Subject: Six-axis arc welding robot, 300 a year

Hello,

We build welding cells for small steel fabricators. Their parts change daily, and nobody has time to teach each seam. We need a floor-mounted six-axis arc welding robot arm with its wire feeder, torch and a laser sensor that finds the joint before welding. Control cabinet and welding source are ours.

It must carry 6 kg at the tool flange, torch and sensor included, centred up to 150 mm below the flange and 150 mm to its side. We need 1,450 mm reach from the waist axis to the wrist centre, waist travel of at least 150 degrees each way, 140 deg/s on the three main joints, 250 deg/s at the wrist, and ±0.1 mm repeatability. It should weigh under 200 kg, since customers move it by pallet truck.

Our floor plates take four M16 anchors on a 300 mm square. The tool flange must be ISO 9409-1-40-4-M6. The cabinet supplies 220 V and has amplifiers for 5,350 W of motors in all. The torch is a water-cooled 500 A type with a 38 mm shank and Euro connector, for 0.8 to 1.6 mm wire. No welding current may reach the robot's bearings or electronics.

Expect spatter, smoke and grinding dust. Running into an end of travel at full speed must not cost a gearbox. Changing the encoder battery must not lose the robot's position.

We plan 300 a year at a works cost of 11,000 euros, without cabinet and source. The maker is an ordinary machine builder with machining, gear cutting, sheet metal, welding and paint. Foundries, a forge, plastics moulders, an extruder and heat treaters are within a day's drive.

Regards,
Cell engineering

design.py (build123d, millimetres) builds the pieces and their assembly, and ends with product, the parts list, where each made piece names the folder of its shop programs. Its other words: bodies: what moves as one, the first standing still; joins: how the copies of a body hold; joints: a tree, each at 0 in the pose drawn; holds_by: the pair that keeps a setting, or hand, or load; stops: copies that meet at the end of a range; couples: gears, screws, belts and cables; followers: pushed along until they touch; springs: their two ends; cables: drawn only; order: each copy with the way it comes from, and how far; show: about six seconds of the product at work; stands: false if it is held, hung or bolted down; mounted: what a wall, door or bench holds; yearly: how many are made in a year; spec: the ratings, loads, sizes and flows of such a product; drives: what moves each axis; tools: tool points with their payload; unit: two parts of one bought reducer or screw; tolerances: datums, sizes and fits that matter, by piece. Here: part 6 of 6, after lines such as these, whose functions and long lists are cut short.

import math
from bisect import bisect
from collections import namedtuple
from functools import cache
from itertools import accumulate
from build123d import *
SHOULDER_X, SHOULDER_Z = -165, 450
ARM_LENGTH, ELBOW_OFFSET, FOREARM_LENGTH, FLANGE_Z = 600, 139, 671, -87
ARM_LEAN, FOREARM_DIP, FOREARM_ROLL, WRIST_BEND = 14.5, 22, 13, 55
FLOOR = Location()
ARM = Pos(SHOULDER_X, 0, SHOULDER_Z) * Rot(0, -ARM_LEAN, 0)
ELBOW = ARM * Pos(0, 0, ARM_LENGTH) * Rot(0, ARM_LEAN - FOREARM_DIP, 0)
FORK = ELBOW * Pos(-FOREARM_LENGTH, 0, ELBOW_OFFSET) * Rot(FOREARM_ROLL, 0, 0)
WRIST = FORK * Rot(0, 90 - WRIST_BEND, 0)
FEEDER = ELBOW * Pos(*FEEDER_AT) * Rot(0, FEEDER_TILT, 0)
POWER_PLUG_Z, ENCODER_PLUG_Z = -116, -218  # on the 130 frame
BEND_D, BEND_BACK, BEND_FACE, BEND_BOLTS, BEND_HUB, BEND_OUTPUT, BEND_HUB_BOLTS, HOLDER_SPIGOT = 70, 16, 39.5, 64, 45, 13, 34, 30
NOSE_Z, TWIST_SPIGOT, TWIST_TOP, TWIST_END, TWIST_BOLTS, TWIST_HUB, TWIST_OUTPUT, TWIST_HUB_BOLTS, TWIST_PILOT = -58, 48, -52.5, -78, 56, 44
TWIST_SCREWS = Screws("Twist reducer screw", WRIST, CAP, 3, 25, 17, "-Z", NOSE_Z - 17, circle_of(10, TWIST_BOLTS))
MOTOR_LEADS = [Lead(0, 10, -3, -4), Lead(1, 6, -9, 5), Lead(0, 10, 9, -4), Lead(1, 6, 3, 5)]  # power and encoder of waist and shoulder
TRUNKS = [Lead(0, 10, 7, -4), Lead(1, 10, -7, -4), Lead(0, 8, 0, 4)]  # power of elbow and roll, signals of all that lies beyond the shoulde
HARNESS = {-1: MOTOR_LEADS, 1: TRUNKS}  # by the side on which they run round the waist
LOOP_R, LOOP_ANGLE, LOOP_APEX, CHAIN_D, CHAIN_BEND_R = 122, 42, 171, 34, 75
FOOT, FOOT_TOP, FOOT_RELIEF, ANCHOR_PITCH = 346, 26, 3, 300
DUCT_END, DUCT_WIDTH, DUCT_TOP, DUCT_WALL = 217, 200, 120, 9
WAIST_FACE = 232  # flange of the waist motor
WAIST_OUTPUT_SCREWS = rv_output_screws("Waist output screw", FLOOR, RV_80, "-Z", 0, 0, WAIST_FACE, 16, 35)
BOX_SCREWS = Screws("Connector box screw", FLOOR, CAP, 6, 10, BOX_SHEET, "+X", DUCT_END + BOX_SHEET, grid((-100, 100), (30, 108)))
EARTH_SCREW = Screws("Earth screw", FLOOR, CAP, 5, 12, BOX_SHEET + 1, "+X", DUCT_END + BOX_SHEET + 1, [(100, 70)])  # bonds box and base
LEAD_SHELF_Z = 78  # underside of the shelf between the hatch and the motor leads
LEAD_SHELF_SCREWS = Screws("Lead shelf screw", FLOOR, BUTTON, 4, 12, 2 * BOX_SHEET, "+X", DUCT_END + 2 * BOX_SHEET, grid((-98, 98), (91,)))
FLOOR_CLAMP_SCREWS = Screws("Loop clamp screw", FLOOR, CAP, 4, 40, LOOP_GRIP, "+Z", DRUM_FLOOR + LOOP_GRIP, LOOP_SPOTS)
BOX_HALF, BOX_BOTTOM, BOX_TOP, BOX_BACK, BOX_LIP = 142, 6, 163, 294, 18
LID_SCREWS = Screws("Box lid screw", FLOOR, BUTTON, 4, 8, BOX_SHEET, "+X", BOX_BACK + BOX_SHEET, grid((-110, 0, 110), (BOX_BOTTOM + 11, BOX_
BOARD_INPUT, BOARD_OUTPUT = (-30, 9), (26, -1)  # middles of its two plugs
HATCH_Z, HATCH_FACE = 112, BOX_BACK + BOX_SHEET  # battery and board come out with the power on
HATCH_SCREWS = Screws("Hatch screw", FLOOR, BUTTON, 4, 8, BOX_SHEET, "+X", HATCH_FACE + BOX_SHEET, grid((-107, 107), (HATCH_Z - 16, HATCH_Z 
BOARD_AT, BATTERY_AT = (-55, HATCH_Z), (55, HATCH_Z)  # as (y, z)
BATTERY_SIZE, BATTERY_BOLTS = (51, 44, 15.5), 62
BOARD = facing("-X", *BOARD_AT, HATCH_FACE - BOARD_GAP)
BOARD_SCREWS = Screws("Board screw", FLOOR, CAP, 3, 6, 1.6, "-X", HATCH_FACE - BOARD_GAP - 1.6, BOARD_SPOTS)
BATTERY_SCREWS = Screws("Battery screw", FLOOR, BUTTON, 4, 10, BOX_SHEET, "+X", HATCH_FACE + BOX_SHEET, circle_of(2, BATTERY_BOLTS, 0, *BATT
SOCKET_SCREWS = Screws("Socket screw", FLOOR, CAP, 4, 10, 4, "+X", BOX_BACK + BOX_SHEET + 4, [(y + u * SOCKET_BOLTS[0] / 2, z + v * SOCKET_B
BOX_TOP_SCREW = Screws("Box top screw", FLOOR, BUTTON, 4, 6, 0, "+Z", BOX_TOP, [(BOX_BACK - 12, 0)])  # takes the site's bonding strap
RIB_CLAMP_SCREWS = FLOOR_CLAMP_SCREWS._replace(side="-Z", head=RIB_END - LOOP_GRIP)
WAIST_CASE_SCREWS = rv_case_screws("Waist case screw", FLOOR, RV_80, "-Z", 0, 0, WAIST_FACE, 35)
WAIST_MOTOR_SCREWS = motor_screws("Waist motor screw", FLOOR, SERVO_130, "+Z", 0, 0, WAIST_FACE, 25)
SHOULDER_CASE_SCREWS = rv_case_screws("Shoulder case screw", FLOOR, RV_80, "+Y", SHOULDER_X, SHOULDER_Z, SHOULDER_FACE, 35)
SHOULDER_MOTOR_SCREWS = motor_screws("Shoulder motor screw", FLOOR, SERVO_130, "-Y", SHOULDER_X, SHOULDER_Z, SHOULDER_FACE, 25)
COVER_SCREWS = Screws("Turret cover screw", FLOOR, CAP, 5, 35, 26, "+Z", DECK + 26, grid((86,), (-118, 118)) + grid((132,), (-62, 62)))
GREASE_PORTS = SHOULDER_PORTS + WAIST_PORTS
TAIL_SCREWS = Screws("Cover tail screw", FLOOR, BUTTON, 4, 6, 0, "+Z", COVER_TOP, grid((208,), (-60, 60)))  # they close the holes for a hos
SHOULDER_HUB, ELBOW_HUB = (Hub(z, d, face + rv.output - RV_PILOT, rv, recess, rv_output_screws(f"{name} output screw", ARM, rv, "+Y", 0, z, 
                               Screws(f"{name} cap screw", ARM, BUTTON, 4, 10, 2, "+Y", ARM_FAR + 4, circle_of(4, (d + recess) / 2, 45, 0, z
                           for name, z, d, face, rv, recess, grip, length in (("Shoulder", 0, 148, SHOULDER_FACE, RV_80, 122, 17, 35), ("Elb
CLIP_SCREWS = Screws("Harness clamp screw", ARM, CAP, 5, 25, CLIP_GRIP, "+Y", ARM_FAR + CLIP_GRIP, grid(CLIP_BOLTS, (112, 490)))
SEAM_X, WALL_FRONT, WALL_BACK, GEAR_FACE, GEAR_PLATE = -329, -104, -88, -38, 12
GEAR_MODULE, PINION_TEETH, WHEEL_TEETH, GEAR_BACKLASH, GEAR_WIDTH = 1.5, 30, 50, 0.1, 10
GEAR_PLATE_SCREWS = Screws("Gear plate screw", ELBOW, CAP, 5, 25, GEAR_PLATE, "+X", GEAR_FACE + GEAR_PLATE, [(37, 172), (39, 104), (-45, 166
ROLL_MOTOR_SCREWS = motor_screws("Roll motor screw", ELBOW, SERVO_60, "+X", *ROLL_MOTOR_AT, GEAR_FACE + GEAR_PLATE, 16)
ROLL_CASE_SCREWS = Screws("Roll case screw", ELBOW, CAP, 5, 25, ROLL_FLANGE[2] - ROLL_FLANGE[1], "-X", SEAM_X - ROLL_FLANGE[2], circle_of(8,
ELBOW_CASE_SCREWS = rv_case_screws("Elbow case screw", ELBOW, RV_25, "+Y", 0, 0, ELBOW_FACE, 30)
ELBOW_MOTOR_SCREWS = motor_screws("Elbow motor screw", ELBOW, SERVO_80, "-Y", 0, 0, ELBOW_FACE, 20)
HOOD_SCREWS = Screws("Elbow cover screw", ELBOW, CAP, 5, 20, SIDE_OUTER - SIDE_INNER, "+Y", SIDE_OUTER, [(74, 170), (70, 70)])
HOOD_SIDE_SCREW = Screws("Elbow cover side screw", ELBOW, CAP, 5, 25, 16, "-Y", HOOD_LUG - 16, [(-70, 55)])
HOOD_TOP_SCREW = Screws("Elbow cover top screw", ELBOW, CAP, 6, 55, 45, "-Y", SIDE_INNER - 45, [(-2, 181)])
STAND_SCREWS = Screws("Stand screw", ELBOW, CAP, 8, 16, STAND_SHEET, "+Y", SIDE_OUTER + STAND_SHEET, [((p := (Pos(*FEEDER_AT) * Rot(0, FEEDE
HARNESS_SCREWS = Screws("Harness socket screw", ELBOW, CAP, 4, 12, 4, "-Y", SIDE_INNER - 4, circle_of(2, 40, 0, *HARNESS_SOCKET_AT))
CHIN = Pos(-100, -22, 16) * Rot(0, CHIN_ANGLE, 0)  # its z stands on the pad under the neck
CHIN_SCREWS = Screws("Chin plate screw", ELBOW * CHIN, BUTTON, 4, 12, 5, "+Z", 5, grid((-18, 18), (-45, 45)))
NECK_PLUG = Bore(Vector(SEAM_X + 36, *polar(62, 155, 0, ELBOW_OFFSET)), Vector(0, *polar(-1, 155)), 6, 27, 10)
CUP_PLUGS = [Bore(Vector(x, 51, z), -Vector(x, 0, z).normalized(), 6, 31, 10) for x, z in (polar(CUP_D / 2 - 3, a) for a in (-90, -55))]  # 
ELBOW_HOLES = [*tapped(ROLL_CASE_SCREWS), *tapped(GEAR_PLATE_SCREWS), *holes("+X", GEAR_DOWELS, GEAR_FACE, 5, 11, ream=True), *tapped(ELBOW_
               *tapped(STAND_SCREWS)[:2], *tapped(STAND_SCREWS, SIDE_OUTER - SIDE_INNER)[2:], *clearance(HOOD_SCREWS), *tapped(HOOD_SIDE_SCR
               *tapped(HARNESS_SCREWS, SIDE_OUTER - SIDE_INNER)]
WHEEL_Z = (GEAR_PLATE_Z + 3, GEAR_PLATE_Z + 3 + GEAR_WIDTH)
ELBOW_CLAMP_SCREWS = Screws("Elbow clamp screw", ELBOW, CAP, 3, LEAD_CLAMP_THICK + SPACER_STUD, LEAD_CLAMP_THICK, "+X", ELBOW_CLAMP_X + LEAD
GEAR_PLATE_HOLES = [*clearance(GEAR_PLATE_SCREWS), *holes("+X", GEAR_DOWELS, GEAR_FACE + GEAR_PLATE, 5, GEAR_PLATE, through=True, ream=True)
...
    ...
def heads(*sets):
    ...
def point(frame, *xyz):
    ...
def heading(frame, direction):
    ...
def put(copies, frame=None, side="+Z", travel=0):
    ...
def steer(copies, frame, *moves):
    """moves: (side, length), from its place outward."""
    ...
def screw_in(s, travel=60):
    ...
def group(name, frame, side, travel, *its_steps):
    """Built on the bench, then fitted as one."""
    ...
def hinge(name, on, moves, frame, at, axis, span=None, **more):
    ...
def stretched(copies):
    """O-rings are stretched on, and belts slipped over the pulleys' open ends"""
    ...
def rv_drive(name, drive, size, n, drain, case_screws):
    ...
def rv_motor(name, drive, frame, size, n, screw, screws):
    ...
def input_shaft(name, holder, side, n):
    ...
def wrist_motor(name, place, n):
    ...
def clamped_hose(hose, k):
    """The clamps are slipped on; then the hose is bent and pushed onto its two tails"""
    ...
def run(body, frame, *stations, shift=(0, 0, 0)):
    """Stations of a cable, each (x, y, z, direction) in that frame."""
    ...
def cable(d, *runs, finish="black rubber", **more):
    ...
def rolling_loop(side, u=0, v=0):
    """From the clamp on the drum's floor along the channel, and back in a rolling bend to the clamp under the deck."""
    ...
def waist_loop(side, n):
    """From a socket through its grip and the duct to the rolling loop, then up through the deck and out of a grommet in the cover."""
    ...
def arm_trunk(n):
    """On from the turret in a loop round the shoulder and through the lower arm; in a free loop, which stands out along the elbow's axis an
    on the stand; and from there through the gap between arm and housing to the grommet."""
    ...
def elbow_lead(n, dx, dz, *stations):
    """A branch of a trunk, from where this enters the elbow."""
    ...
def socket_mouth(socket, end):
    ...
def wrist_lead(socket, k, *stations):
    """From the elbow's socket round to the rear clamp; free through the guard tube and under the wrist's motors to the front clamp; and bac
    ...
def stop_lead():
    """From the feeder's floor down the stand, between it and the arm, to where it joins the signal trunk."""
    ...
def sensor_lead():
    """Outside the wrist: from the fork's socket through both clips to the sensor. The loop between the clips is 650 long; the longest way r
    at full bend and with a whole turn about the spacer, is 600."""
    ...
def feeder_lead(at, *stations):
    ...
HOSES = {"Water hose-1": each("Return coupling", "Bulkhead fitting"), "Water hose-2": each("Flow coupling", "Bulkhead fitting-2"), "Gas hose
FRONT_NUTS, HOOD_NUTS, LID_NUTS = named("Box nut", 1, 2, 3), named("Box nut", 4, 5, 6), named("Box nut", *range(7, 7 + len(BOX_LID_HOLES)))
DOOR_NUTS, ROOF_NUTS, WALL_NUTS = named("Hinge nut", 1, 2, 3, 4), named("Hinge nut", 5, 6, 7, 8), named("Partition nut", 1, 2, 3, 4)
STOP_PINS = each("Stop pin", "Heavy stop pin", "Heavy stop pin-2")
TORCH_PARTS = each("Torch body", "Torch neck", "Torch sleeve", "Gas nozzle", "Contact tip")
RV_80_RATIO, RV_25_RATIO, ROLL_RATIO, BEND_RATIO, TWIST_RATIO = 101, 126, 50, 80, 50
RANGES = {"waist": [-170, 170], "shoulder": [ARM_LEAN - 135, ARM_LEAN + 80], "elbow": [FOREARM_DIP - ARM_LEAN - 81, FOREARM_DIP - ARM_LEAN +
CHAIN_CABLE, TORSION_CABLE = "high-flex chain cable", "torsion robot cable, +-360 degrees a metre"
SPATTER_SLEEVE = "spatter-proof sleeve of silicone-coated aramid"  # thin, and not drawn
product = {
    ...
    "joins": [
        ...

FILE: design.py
        ["Guard tube-1", "Guard flange-1", "glue"], *[[pin, link, "glue"] for pin, link in zip(STOP_PINS, each("Base", "Turret", "Elbow housing"))],  # retaining compound
        ["Fork cap-1", "Fork-1", "press"], ["Outlet cap-1", "Outlet plate-1", "press"], *[[f"Outlet plug-{n}", "Outlet plate-1", "press"] for n in (1, 2)],
        ["Torch body-1", "Torch holder-1", "clamp"], *[[piece, "Feeder stand-1", "weld"] for piece in each("Stand gusset", "Stand gusset-2", "Harness bracket")],  # MIG fillets
        *[[piece, "Feeder shell-1", "weld"] for piece in each("Feeder front", "Feeder back")],  # TIG stitches
        *[[f"Feeder foot-{n}", "Feeder shell-1", "glue"] for n in (1, 2, 3, 4)], *[[f"Wire guide-{n}", "Drive plate-1", "press"] for n in (1, 2)], ["Latch body-1", "Feeder door-1", "snap"]],
    # The six ranges are the controller's, and it also keeps the torch off base and fork; the hard stops of waist, shoulder and elbow lie one degree beyond.
    "joints": [
        hinge("waist", "base", "turret", FLOOR, (0, 0, WAIST_FACE), "+Z", RANGES["waist"]),
        hinge("shoulder", "turret", "arm", ARM, (0, 0, 0), "+Y", RANGES["shoulder"]),
        hinge("elbow", "arm", "elbow", ELBOW, (0, 0, 0), "+Y", RANGES["elbow"]),
        hinge("roll", "elbow", "fork", ELBOW, (SEAM_X, 0, ELBOW_OFFSET), "+X", [-170 - FOREARM_ROLL, 170 - FOREARM_ROLL]),
        hinge("bend", "fork", "wrist", FORK, (0, 0, 0), "+Y", [WRIST_BEND - 130, WRIST_BEND + 130]),
        hinge("twist", "wrist", "flange", WRIST, (0, 0, FLANGE_Z), "+Z", [-360, 360]),
        hinge("waist rotor", "turret", "waist rotor", WAIST_MOTOR, (0, 0, 0), "-Z"),
        hinge("shoulder rotor", "turret", "shoulder rotor", SHOULDER_MOTOR, (0, 0, 0), "+Z"),
        hinge("elbow rotor", "elbow", "elbow rotor", ELBOW_MOTOR, (0, 0, 0), "+Z"),
        hinge("roll input", "elbow", "roll input", ROLL_AXIS, (0, 0, WHEEL_Z[0]), "-Z"),
        hinge("roll rotor", "elbow", "roll rotor", ROLL_MOTOR_PLACE, (0, 0, 0), "-Z"),
        hinge("bend input", "fork", "bend input", BEND_SIDE, (0, 0, 0), "+Z"),
        hinge("bend rotor", "fork", "bend rotor", BEND_MOTOR, (0, 0, 0), "+Z"),
        hinge("twist input", "wrist", "twist input", WRIST, (0, 0, TWIST_TOP), "+Z"),
        hinge("cross shaft", "wrist", "cross shaft", TWIST_SIDE, (0, 0, 0), "-Z"),
        hinge("twist rotor", "fork", "twist rotor", TWIST_MOTOR, (0, 0, 0), "-Z"),
        hinge("wire feed", "elbow", "feed roll", FEED_ROLL, (0, 0, 0), "-Z"),
        hinge("tensioner", "elbow", "tensioner", TENSIONER, (0, 0, 0), "+Y", [0, TENSION_OPEN], holds_by=each("Pressure cup", "Pressure lever")),
        {"name": "pressure cup", "type": "slide", "on": "tensioner", "moves": "pressure cup", "at": point(TENSIONER, 0, 0, CUP_SEAT), "axis": heading(TENSIONER, "+Z"), "range": [-CUP_DROP, 3]},
        hinge("pressure lever", "elbow", "pressure lever", LEVER_PLACE, (0, 0, 0), "+Z", [0, LEVER_OPEN], after={"tensioner": TENSION_OPEN}, holds_by="hand"),
        hinge("pressure roll", "pressure lever", "pressure roll", PRESSURE_ROLL, (0, 0, 5), "+Z"),
        hinge("door", "elbow", "door", FEEDER, (HINGE_X[0], DOOR_EDGE, CASE_HEIGHT + HINGE_PIN_Z), "-X", [0, 180], after={"latch": LATCH_TRAVEL}, holds_by="hand"),
        {"name": "latch", "type": "slide", "on": "door", "moves": "latch", "at": LATCH.position, "axis": heading(FEEDER, "+Z"), "range": [0, LATCH_TRAVEL], "holds_by": "hand"}],  # a spring inside the bought latch shuts it
    "stops": [*({"joint": joint, "at": end + past, "between": each(*pair)} for joint, *pair in (("waist", "Turret", "Stop buffer"), ("shoulder", "Lower arm", "Shoulder buffer"), ("elbow", "Lower arm", "Elbow buffer"))
                for end, past in zip(RANGES[joint], (-1, 1))),
              *({"joint": joint, "at": at, "between": each(*pair)} for joint, at, *pair in (
                  ("latch", 0, "Latch bolt", "Latch body"), ("latch", LATCH_TRAVEL, "Latch bolt", "Latch body"), ("door", 180, "Door leaf", "Case leaf"),
                  ("tensioner", 0, "Pressure cup", "Pressure lever"), ("tensioner", TENSION_OPEN, "Pressure cup", "Tension stop"),
                  ("pressure lever", 0, "Pressure roll", "Feed roll"), ("pressure lever", LEVER_OPEN, "Pressure lever", "Drive plate")))],
    "couples": [
        {"follows": "waist rotor", "drive": "waist", "ratio": -RV_80_RATIO, "between": each("RV 80 input gear", "RV 80 carrier"), "unit": True},
        {"follows": "shoulder rotor", "drive": "shoulder", "ratio": RV_80_RATIO, "between": each("RV 80 input gear-2", "RV 80 carrier-2"), "unit": True},
        {"follows": "elbow rotor", "drive": "elbow", "ratio": -RV_25_RATIO, "between": each("RV 25 input gear", "RV 25 carrier"), "unit": True},
        {"follows": "roll input", "drive": "roll", "ratio": -ROLL_RATIO, "between": each("Roll wave generator", "Roll reducer output"), "unit": True},
        {"follows": "roll rotor", "drive": "roll input", "ratio": -WHEEL_TEETH / PINION_TEETH, "between": each("Roll pinion", "Roll wheel")},
        {"follows": "bend input", "drive": "bend", "ratio": -BEND_RATIO, "between": each("Bend wave generator", "Bend reducer output"), "unit": True},
        {"follows": "bend rotor", "drive": "bend input", "between": each("Motor pulley", "Pulley"), "belt": "Bend belt-1"},
        {"follows": "twist input", "drive": "twist", "ratio": -TWIST_RATIO, "between": each("Twist wave generator", "Twist reducer output"), "unit": True},
        {"follows": "cross shaft", "drive": "twist input", "ratio": -1, "between": each("Mitre gear", "Mitre gear-2")},
        {"follows": "twist rotor", "drive": "cross shaft", "between": each("Motor pulley-2", "Pulley-2"), "belt": "Twist belt-1"},
        {"follows": "pressure roll", "drive": "wire feed", "between": each("Pressure roll", "Feed roll"), "friction": True}],  # in use the wire lies between them

    "followers": [{"joint": "pressure cup", "between": each("Pressure cup", "Pressure lever"), "toward": -1}],
    "springs": [{"copy": "Pressure spring-1", "from": ["pressure cup", point(TENSIONER, 0, 0, SPRING_FOOT)], "to": ["tensioner", point(TENSIONER, 0, 0, SPRING_FOOT + SPRING_LENGTH)]}],
    # Each torque is the lesser of the reducer's and of the motor's through its gearing, at 80% for cycloidal and 65% for strain wave stages.
    "drives": [
        {"joint": "waist", "by": each("Servo 130 stator", "Servo 130 rotor"), "rated": 770, "peak": 1960, "speed": 160, "brake": True},
        {"joint": "shoulder", "by": each("Servo 130 stator-2", "Servo 130 rotor-2"), "rated": 770, "peak": 1960, "speed": 160, "brake": True},
        {"joint": "elbow", "by": each("Servo 80 stator", "Servo 80 rotor"), "rated": 240, "peak": 612, "speed": 160, "brake": True},
        {"joint": "roll", "by": each("Servo 60 stator", "Servo 60 rotor"), "rated": 33, "peak": 73, "speed": 300, "brake": True},
        {"joint": "bend", "by": each("Servo 60 stator-2", "Servo 60 rotor-2"), "rated": 24, "peak": 51, "speed": 300, "brake": True},
        {"joint": "twist", "by": each("Servo 60 stator-3", "Servo 60 rotor-3"), "rated": 11, "peak": 23, "speed": 500, "brake": True, "with": "bend"},
        {"joint": "wire feed", "by": each("Feed motor", "Feed motor shaft"), "rated": 2.5, "peak": 6, "speed": 1200}],
    "tools": [{"on": "Tool flange-1", "at": point(WRIST, 0, 0, FLANGE_Z), "payload_kg": 6}],
    # Supply, from the control cabinet (220 V, 5 kVA), where the two-channel stop circuit cuts the six amplifiers, drops the brakes, and opens a contact in the welding source's enable line,
    # which stops arc and wire:
    #   base socket: amplifiers 1 and 2, 220 V 10 A (30 A peak), on its six 40 A poles and 2.5 mm2 leads to the waist and shoulder motors; amplifier 3, 5 A (15 A), and 4 to 6, 1.6 A (5 A),
    #   on twelve 16 A poles and two power trunks: one branches straight to the elbow and roll motors, the other goes through the 15 A connector in the elbow to the two wrist motors;
    #   brakes: 24 V, 3 A in all, one output each and one return, on seven 16 A poles and in the motors' power leads; earth: to its screw in the base, and with each power lead to that motor's frame;
    #   encoder socket: encoders, 5 V 0.15 A and one serial input each, by their own leads and the signal trunk; seam sensor, 24 V 0.5 A and Ethernet, by the signal trunk and the fork's socket;
    #   the torch's shock sensor, a 24 V normally closed input of the stop circuit, by two poles of the encoder socket, the signal trunk, and the feeder's stop socket and signal socket;
    #   battery, 3.6 V: through the fuse and diode of the battery board to the encoder socket, for the encoders' turn counters.
    # The wrist's leads are drawn forward through the guard tube by their bare crimp contacts, which then click into the housings of the motors' plugs; a contact tool frees them again.
    # The welding source feeds the back of the feeder: 500 A at 60% duty on 95 mm2, gas, water, 24 V 5 A for feed motor and valve, and 5 V for the encoder by which it holds the wire's speed.
    # Its hose packs, also the one from the feeder's front to the torch, belong to the welding set and are fitted on site
    "cables": [
        cable(MOTOR_LEADS[0].d, waist_loop(-1, 0), run("turret", FLOOR, (0, -94, 300, "+Z"), (0, -97, WAIST_FACE - POWER_PLUG_Z - 14, "+Z")), sold_as=CHAIN_CABLE),
        cable(MOTOR_LEADS[1].d, waist_loop(-1, 1), run("turret", FLOOR, (46, -79, 272, "+Z"), (40, -72, 420, "+Z"), (14, -70, WAIST_FACE - ENCODER_PLUG_Z, "-X")), sold_as=CHAIN_CABLE),
        cable(MOTOR_LEADS[2].d, waist_loop(-1, 2), run("turret", FLOOR, (10, -114, 256, (-1, 0, 0.5)), (-34, -112, 350, (-0.3, 0, 1)), (-70, -115, SHOULDER_Z - 16, "+Z")), sold_as=CHAIN_CABLE),
        cable(MOTOR_LEADS[3].d, waist_loop(-1, 3), run("turret", FLOOR, (14, -102, 262, (-1, -0.1, 0.6)), (-22, -121, 340, (-0.2, -0.2, 1)), (-80, -160, 420, (-0.3, -1, 0.4)), (-93, -203, SHOULDER_Z, "-Y")), sold_as=CHAIN_CABLE),
        *(cable(trunk.d, arm_trunk(n), sold_as=f"{CHAIN_CABLE}, its loops at shoulder and elbow in a {SPATTER_SLEEVE}") for n, trunk in enumerate(TRUNKS)),
        *(cable(CHAIN_D, rolling_loop(side), finish="black plastic", sold_as=f"rotary cable chain, bend radius {CHAIN_BEND_R}") for side in HARNESS),  # drawn as sleeves
        # in the elbow: to its own motor, to the roll motor, and to the connectors of the wrist
        cable(7, elbow_lead(0, 2, 0, (46, -11, 67, (-0.1, -1, -0.9)), (45, -41, 10, "-Z"))),
        cable(5, elbow_lead(1, 2, -2, (56, -20, 66, (0.1, -1, -0.5)), (58, -84, 20, (0, -1, -0.8)), (44, -106, 2, (-1, -0.5, -0.4)))),
        cable(5, elbow_lead(0, -3, 0, (30, 7, 98, (-0.4, -0.9, 0.4)), (18, -12, 127, (-0.2, -0.2, 0.9)), (16, -42, 146, (0, -1, -0.5)))),
        cable(4, elbow_lead(1, 3, 2, (60, 10, 97, (0.2, -0.8, 0.7)), (63, -13, 126, (0, -0.6, 0.9)), (62, -44, 143, (0, -1, -0.2)))),
        cable(6, elbow_lead(2, 0, 0, socket_mouth(0, -1))),
        cable(6, elbow_lead(1, -2, 0, (20, 35, 98, (-0.6, 0.6, 0.8)), socket_mouth(1, -1))),
        wrist_lead(0, 0, (171, 5, -43, (1, -0.4, 0.2)), (TWIST_SPAN - 35, -5, -10, "+Z")),
        wrist_lead(0, 1, (148, 19, -37, (1, -0.6, 0.2)), (BEND_SPAN + 35, 5, -10, "+Z")),
        wrist_lead(1, 2, (174, 28, -21, (0.4, -0.4, 0.8)), (174, -1, 2, (-0.3, -0.9, 0.1)), (BEND_SPAN + 34, -35, 0, "-Y")),
        wrist_lead(1, 3, (181, 25, -43, (0.9, -0.5, 0.5)), (195, 14, -18, (0.1, 0.1, 1)), (TWIST_SPAN - 34, 35, 0, "+Y")),
        wrist_lead(1, 4, (154, 24, -38, (0.9, -0.2, 0.2)), (*SENSOR_LEAD_PORT, FORK_BELLY + 6, "-Z")),
        cable(LEAD_D, sensor_lead(), sold_as=f"high-flex sensor cable, in a {SPATTER_SLEEVE}"),
        # in the sensor: from its socket to the processor, and on to camera and laser
        cable(3, run("flange", WRIST, (*SENSOR_SOCKET, SENSOR_ROOM.floor, "-Z"), (OPTICS_X, -16, -241, "+Y"))),
        *(cable(3, run("flange", WRIST, (OPTICS_X - 9, start, -236, side)), run("flange", WRIST * place, (-9, 0, 54, "-Z"))) for start, side, place in zip((-16, 6), ("-Y", "+Y"), OPTICS)),
        # in the connector box: battery to board, board to encoder socket, and earth
        cable(3, run("base", FLOOR, (BOX_BACK - 10, BATTERY_AT[0] - BATTERY_SIZE[0] / 2, HATCH_Z - 15, "-Y"), (260, -60, 100, "-Y")), run("base", BOARD, (*BOARD_INPUT, 8, "-Z"))),
        cable(4, run("base", BOARD, (*BOARD_OUTPUT, 8, "+Z")), run("base", FLOOR, (248, 10, 92, (0, 1, -0.6)), (252, 26, LEAD_SHELF_Z + 1, (0.4, 0.9, -1)), (BOX_BACK - 12, 46, 56, "+X"))),
        cable(4, run("base", FLOOR, (DUCT_END + 3, EARTH_SCREW.spots[0][0], 65, (0.3, 0, -1)), (244, 70, 22, "-Y"), (248, -50, 24, "-Y"), (BOX_BACK - 12, -78, 52, "+X")), finish="green plastic"),
        # in the feeder: feed motor, gas valve, torch signals, shock sensor and welding current
        cable(7, feeder_lead(FEEDER_SOCKET, (245, 30, 104, (-1, -0.4, -0.4)))),
        cable(4, feeder_lead(FEEDER_SOCKET, (268, 22, 130, "-Y"), (286, GAS_INLET[0], 96, "-Z"))),
        cable(5, feeder_lead(FEEDER_SOCKET, (200, 60, 135, "-X"), (70, 48, 125, "-X"), (38, -2, 112, (0, -0.4, -1)), (38, -24, 50, (0, -0.4, -1)), (20, *SIGNAL_SOCKET, "-X"))),
        cable(4, run("elbow", FEEDER, (20, SIGNAL_SOCKET[0], SIGNAL_SOCKET[1] - 5, "+X"), (39, -20, 34, (0, 1, 0.8)), (36, 30, 48, "+Y")), run("elbow", STOP_PLACE, (0, 0, -20, "+Z"))),
        cable(4, stop_lead()),
        cable(19, feeder_lead(POWER_SOCKET, (200, 62, 60, "-X"), (104, 60, 70, (-1, -0.1, 0.1)), (22, WIRE_Y + 13, WIRE_Z, "-Y")))],
    "order": [
        put("Base"),
        *group("connector box", FLOOR, "+X", 120, put("Box front"), put(FRONT_NUTS, FLOOR, "-X", 20), *group("box hood", FLOOR, "+Z", 170, put("Box hood"), put(HOOD_NUTS, FLOOR, "-X", 20), put("Hood nut", FLOOR, "-Z", 20))),
        screw_in(BOX_SCREWS, 90), put("Earth lug", FLOOR, "+X", 90), screw_in(EARTH_SCREW, 90), put(each("Motor lead grip", "Trunk grip"), FLOOR, "+X", 90),
        put("Lead shelf", FLOOR, "+X", 100), screw_in(LEAD_SHELF_SCREWS, 90),
        screw_in(BOX_TOP_SCREW), put("Drum plug", FLOOR, "-X", 30), put("Stop pin", FLOOR, "+Z", 90), put("Stop buffer", FLOOR, "+Z", 70),
        put(each("Motor lead clamp", "Trunk clamp"), FLOOR, "+Z", 170), screw_in(FLOOR_CLAMP_SCREWS, 140), put("Drain pipe", DRAIN_PIPE, "+Z", 120), put("Drain plug", DRAIN_PIPE, "+Z", 20),
        *group("turret", FLOOR, "+Z", 200, put("Turret"), *rv_drive("waist", WAIST_MOTOR, 80, 1, 1, WAIST_CASE_SCREWS), *[put(named("Grease plug", k + 1), FLOOR, -b.way, 80) for k, b in enumerate(GREASE_PORTS)],
               put("Edge guard", FLOOR, "+Z", 40), put(each("Motor lead clamp-2", "Trunk clamp-2"), FLOOR, "-Z", 80), screw_in(RIB_CLAMP_SCREWS)),
        screw_in(WAIST_OUTPUT_SCREWS, 110),
        *rv_motor("waist", WAIST_MOTOR, 130, 80, 1, 1, WAIST_MOTOR_SCREWS),
        *rv_drive("shoulder", SHOULDER_MOTOR, 80, 2, 2, SHOULDER_CASE_SCREWS), *rv_motor("shoulder", SHOULDER_MOTOR, 130, 80, 2, 2, SHOULDER_MOTOR_SCREWS),
        put("Heavy stop pin", FLOOR, "+Y", 120), put("Shoulder buffer", FLOOR, "+Y", 70), put("Lower arm", FLOOR, "+Y", 120), screw_in(SHOULDER_HUB.screws), put(named("Drain plug", 2, 3), ARM, "+Y", 40),
        *group("elbow", FLOOR, "-Y", 160, put("Elbow housing"), *rv_drive("elbow", ELBOW_MOTOR, 25, 1, 3, ELBOW_CASE_SCREWS), *rv_motor("elbow", ELBOW_MOTOR, 80, 25, 1, 3, ELBOW_MOTOR_SCREWS),
               *group("roll reducer", ELBOW, "-X", 341, put(each("Roll reducer case", "Roll reducer output", "Roll wave generator")), put("Roll tube", ELBOW, "+X", 40),
                      put("Tube set screw", WHEEL_PLACE, "+X", 50), put("Wheel key", WHEEL_PLACE, "+X", 20)),
               screw_in(ROLL_CASE_SCREWS), put("Neck seal", ELBOW, "+X", 190), put("Roll wheel", ELBOW, "+X", 150), put(each("Bearing 6806 inner", "Bearing 6806 outer"), ELBOW, "+X", 140),
               put(named("Gear plate dowel", 1, 2), ELBOW, "+X", 140), *group("gear plate", ELBOW, "+X", 140, put("Gear plate"), put("Guard bush", ELBOW, "-X", 40), put("Tube seal", ELBOW, "-X", 30)), screw_in(GEAR_PLATE_SCREWS, 120),
               put("Harness socket", ELBOW, "-Y", 180), screw_in(HARNESS_SCREWS, 170), put("Elbow grommet", ELBOW, "+Y", 80),
               *group("roll motor", ELBOW, "+X", 160, put(motor(60, 1) + each("Servo 60 rotor")), put("Roll pinion", ELBOW, "-X", 30), put("Gear set screw", PINION_PLACE, "+X", 40), stretched(each("Servo 60 seal"))),
               screw_in(ROLL_MOTOR_SCREWS, 120), put(named("Gear case plug", 1, 2), ELBOW, "+X", 130),
               put(named("Elbow clamp spacer", 1, 2), ELBOW, "+X", 30), steer("Lead clamp", ELBOW, ("+X", 5), ("+Z", 110)), screw_in(ELBOW_CLAMP_SCREWS, 100),
               put("Neck plug", ELBOW, -NECK_PLUG.way, 50), *[put(named("Elbow plug", n), ELBOW, -b.way, 50) for n, b in enumerate(CUP_PLUGS, 1)], put("Heavy stop pin-2", ELBOW, "+Y", 120), put("Elbow buffer", ELBOW, "+Y", 50),
               put("Chin plate", ELBOW * CHIN, "+Z", 40), screw_in(CHIN_SCREWS), put(named("Chin cap", 1, 2), ELBOW * CHIN, "+Z", 40)),
        screw_in(ELBOW_HUB.screws),
        *group("fork", FORK, "-X", 40, put("Fork"), put("Sensor socket-2", FORK, "-Z", 20), put("Lead clip", FORK, "-Z", 20), screw_in(BELLY_CLIP_SCREW)),
        *group("guard tube", FORK, "-X", 701, put("Guard flange"), put("Guard tube", FORK, "+X", 20)), screw_in(ROLL_OUTPUT_SCREWS, 380),
        steer("Fork clamp", FORK, ("+Z", 30), ("+X", 30), ("-Y", 90)), screw_in(FORK_CLAMP_SCREWS), put("Fork cap", FORK, "-X", 150),
        {"group": "wrist", "steps": [
               put("Wrist body"), put(named("Bend dowel", 1, 2), WRIST, "+Y", 40), put(each("Bend reducer case", "Bend reducer output", "Bend wave generator"), WRIST, "+Y", 40), screw_in(BEND_OUTPUT_SCREWS),
               put(each("Bearing 6906 inner", "Bearing 6906 outer"), WRIST, "-Y", 25), put("Barrel seal", WRIST, "-Y", 20),
               *group("twist shaft", WRIST, "-Z", 70, put("Twist shaft"), put(each("Bearing 6000 inner", "Bearing 6000 outer"), WRIST, "-Z", 30), put(each("Bearing 6900 inner", "Bearing 6900 outer"), WRIST, "+Z", 30),
                      put("Mitre gear-2", WRIST, "+Z", 25), put("Gear set screw-3", MITRES[1], "+X", 20)), put("Generator sleeve", WRIST, "-Z", 20),
               put(each("Twist reducer case", "Twist reducer output", "Twist wave generator"), WRIST, "-Z", 40), screw_in(TWIST_SCREWS), put("Generator screw-2", WRIST, "-Z", 40), put("Twist plug", WRIST, "-Z", 20),
               put("Tool flange", WRIST, "-Z", 20), screw_in(FLANGE_SCREWS), *(put(named("Wrist plug", n), WRIST, -b.way, 20) for n, b in enumerate(WRIST_PLUGS, 1))]},
        steer("@wrist", FORK, ("-Y", BEND_FACE - SLOT_HALF + 0.2), ("-X", 120)),
        *group("bend input", BEND_SIDE, "+Z", 60, *input_shaft("Bend shaft", "Bend holder", BEND_SIDE, 1)), screw_in(BEND_HOLDER_SCREWS), screw_in(BEND_CASE_SCREWS), put("Generator screw", FORK, "-Y", 100),
        *group("cross shaft", TWIST_SIDE, "+Z", 80, *input_shaft("Cross shaft", "Bearing holder", TWIST_SIDE, 2), put("Mitre gear", TWIST_SIDE, "-Z", 25), put("Gear set screw-2", MITRES[0], "+X", 30)), screw_in(TWIST_HOLDER_SCREWS),
        *wrist_motor("bend", BEND_MOTOR, 1), *wrist_motor("twist", TWIST_MOTOR, 2),
        *(step for n, s in enumerate(FORK_COVER_SCREWS, 1) for step in (put(named("Fork cover", n), FORK, s.side, 60), screw_in(s))),
        put("Outlet plate", FORK, "+Z", 30), screw_in(OUTLET_SCREWS), put(each("Outlet cap", "Outlet plug", "Outlet plug-2"), FORK, "+Z", 30), put("Name plate", FORK, "+Z", 30), screw_in(NAME_PLATE_SCREWS),
        put("Elbow cover", ELBOW, "-Y", 220), screw_in(HOOD_SCREWS, 120), screw_in(HOOD_SIDE_SCREW), screw_in(HOOD_TOP_SCREW, 130),
        put(each("Shoulder cap", "Elbow cap"), ARM, "+Y", 30), screw_in(SHOULDER_HUB.cap_screws), screw_in(ELBOW_HUB.cap_screws), put(named("Harness clamp", 1, 2), ARM, "+Y", 30), screw_in(CLIP_SCREWS),
        put(each("Motor lead grommet", "Trunk grommet"), FLOOR, "+Z", 280), put("Turret cover", FLOOR, "+Z", 280), screw_in(COVER_SCREWS), screw_in(TAIL_SCREWS),
        *group("box lid", FLOOR, "+X", 60, put("Box lid"), put(LID_NUTS, FLOOR, "-X", 20), put(each("Base socket", "Encoder socket"), FLOOR, "+X", 30), screw_in(SOCKET_SCREWS)), screw_in(LID_SCREWS),
        *group("hatch", FLOOR, "+X", 60, put("Service hatch"), put(named("Board standoff", 1, 2, 3, 4), FLOOR, "+X", 20), put("Battery board", FLOOR, "-X", 20), screw_in(BOARD_SCREWS),
               put("Pack clip", FLOOR, "-X", 20), screw_in(BATTERY_SCREWS), put("Battery", FLOOR, "-X", 30)), screw_in(HATCH_SCREWS),

        *group("feeder", ELBOW, "+Y", 260, put("Feeder shell"), put("Feeder front", FEEDER, "-X", 20), put("Feeder back", FEEDER, "+X", 20),
               steer("Torch socket", FEEDER, ("+X", 10), ("-Y", 100)), screw_in(EURO_SCREWS), steer("Signal socket", FEEDER, ("+X", 10), ("-Y", 100)), screw_in(SIGNAL_SCREWS),
               put(each("Return coupling", "Flow coupling"), FEEDER, "-X", 40), steer(named("Bulkhead nut", 1, 2), FEEDER, ("+X", 40), ("-Y", 140)),
               put(named("Bulkhead fitting", 1, 2) + each("Wire inlet", "Feeder socket", "Welding socket"), FEEDER, "+X", 40),
               steer(named("Bulkhead nut", 3, 4, 5) + each("Socket nut", "Welding socket nut"), FEEDER, ("-X", 30), ("-Y", 150)),
               put("Stop socket", FEEDER, "-Z", 40), steer("Bulkhead nut-6", FEEDER, ("+Z", 50), ("+X", 60), ("-Y", 170)), put("Gas inlet", FEEDER, "+X", 30), steer("Gas valve", FEEDER, ("-X", 30), ("-Y", 110)),
               *(step for k, hose in enumerate(HOSES) for step in clamped_hose(hose, 2 * k)),
               put(named("Feeder foot", 1, 2, 3, 4) + named("Insulating rail", 1, 2), FEEDER, "-Z", 30), steer(heads(RAIL_UPPER_SCREWS[1]), FEEDER, ("+Z", 40), ("-Y", 140)),
               {"group": "wire drive", "steps": [
                      put("Feeder partition"), put(ROOF_NUTS, FEEDER, "-Z", 20), put(WALL_NUTS, FEEDER, "+Y", 20), put("Insulating plate", FEEDER, "-Y", 40), screw_in(INSULATOR_SCREWS, 20),
                      put(each("Feed motor", "Feed motor shaft"), FEEDER, "+Y", 50), put("Drive plate", FEEDER, "-Y", 70), screw_in(FEED_MOTOR_SCREWS),
                      put("Wire guide", FEEDER, "-X", 60), put("Wire guide-2", FEEDER, "+X", 130)]},
               steer("@wire drive", FEEDER, ("+X", 13), ("-Y", 150)), steer(heads(RAIL_UPPER_SCREWS[0]), FEEDER, ("+Z", 46), ("-Y", 50)), put("Stem screw", FEEDER, "-Y", 40),
               put("Feed roll", FEEDER, "-Y", 70), put("Feed roll screw", FEEDER, "-Y", 50),
               *group("pressure lever", FEEDER, "-Y", 70, put("Pressure lever"), put(each("Pressure roll stud", "Pressure roll"), FEEDER, "-Y", 30)), put("Lever pivot", FEEDER, "-Y", 70),
               {"group": "tensioner", "steps": [put("Tension bolt"), *(put(piece, FEEDER, "+Z", 80) for piece in ("Pressure cup", "Pressure spring", "Tension nut"))]},
               steer("@tensioner", FEEDER, ("+X", 18), ("-Y", 70)), put(each("Tension pivot", "Tension stop"), FEEDER, "-Y", 70),
               {"group": "door", "steps": [put("Feeder door"), put(DOOR_NUTS, FEEDER, "-Z", 20), put(each("Latch body", "Latch bolt"), FEEDER, "-Y", 30)]}, steer("@door", FEEDER, ("+Z", 8), ("-Y", 90)),
               put(named("Case leaf", 1, 2) + named("Door leaf", 1, 2), FEEDER, "+Z", 20), screw_in(HINGE_SCREWS),
               *group("stand", FEEDER, "-Z", 40, put("Feeder stand"), put(named("Stand gusset", 1, 2), FEEDER, "-Y", 140), put("Harness bracket", FEEDER, "+Y", 20)), screw_in(RAIL_LOWER_SCREWS, 160)),
        screw_in(STAND_SCREWS, 120), put("Harness clamp-3", FEEDER, "+X", 30), screw_in(STAND_CLIP_SCREWS),
        *group("spacer", WRIST, "-Z", 30, put("Tool spacer"), put("Tool dowel", WRIST, "+Z", 20)), screw_in(TOOL_SCREWS),
        *group("bracket", WRIST, "-Z", 40, put("Torch bracket"), put(named("Tool dowel", 2, 3), WRIST, "+Z", 20), put("Lead clip-2", WRIST, "+Y", 20), screw_in(BRACKET_CLIP_SCREW)), screw_in(BRACKET_SCREWS),
        *group("holder", WRIST, "-X", 40, put("Torch holder"), put(named("Holder dowel", 1, 2), WRIST, "+X", 20), put("Torch dowel", WRIST, "-Z", 20), put(named("Sensor dowel", 1, 2), WRIST, "-X", 20),
               put(named("Insulating sleeve", 1, 2), WRIST, "+X", 50)), screw_in(LEG_SCREWS),
        *group("torch", WRIST, "-Z", 140, put(TORCH_PARTS), screw_in(NECK_SCREWS)), put("Torch lock screw", WRIST, -LOCK_SCREW.way, 30), screw_in(CLAMP_SCREW),
        put("Sensor insulator", WRIST, "-X", 20),
        *group("sensor", WRIST, "-X", 60, put("Sensor case"), put(each("Sensor socket", "Air fitting", "Air fitting-2"), WRIST, "+Z", 20),
               put(each("Camera", "Vision processor", "Line laser"), WRIST, "-Z", 90), screw_in(OPTICS_SCREWS), screw_in(PROCESSOR_SCREW), put("Sensor lid", WRIST, "-Z", 20), screw_in(SENSOR_LID_SCREWS),
               put("Sensor shield", WRIST, "-X", 20), screw_in(SHIELD_SCREWS), *(put(named(piece, 1, 2), WRIST, "-Z", 20) for piece in ("Window seal", "Sensor window")), put("Window guard", WRIST, "-Z", 20), screw_in(WINDOW_SCREWS)),
        screw_in(SENSOR_SCREWS)],
    "show": [
        {"move": {"waist": 45, "shoulder": 22, "elbow": 8, "roll": -FOREARM_ROLL, "bend": 20, "twist": 90}, "seconds": 1.3},
        {"move": {"waist": 25, "shoulder": -16, "elbow": 4, "roll": 20, "bend": 5, "twist": 0}, "seconds": 1.2},
        {"move": {"waist": -25, "shoulder": -16, "elbow": 4, "roll": -40, "bend": 5, "twist": -50, "wire feed": 1800}, "seconds": 2.2, "steady": True},
        {"move": {"waist": -40, "shoulder": 18, "elbow": 25, "roll": -80, "bend": 60, "twist": 275}, "seconds": 1.2},
        {"move": {"waist": 0, "shoulder": 0, "elbow": 0, "roll": 0, "bend": 0, "twist": 0}, "seconds": 1.2}],
    "tolerances": {"Elbow housing": positioned(ELBOW_HOLES, "+X"), "Gear plate": positioned(GEAR_PLATE_HOLES, "+X"), "Wrist body": positioned(WRIST_HOLES, "+Y"),
                   "Torch bracket": positioned(BRACKET_HOLES, "+X"), "Torch holder": positioned(TORCH_HOLDER_HOLES, "+X")},
    "stands": False,
    "mounted": each("Base"),
    "spec": {"grams": 169000, "volts": 220, "watts": 5350, "mates": [["Base-1", f"holes {ANCHOR_PITCH}"], ["Tool flange-1", f"PCD {FLANGE_BOLTS}"]],
             "flows": [*({"of": "water", "bar": 4, "bore": PASSAGE, "in": point(FEEDER, CASE_LENGTH + 10, *at), "out": point(FEEDER, -44, *at)} for at in COUPLINGS),
                       {"of": "argon", "bar": 3, "bore": PASSAGE, "in": point(GAS_PLACE, 0, 0, 4), "out": point(FEEDER, -1, GAS_PORT.Y, GAS_PORT.Z)}]},
}
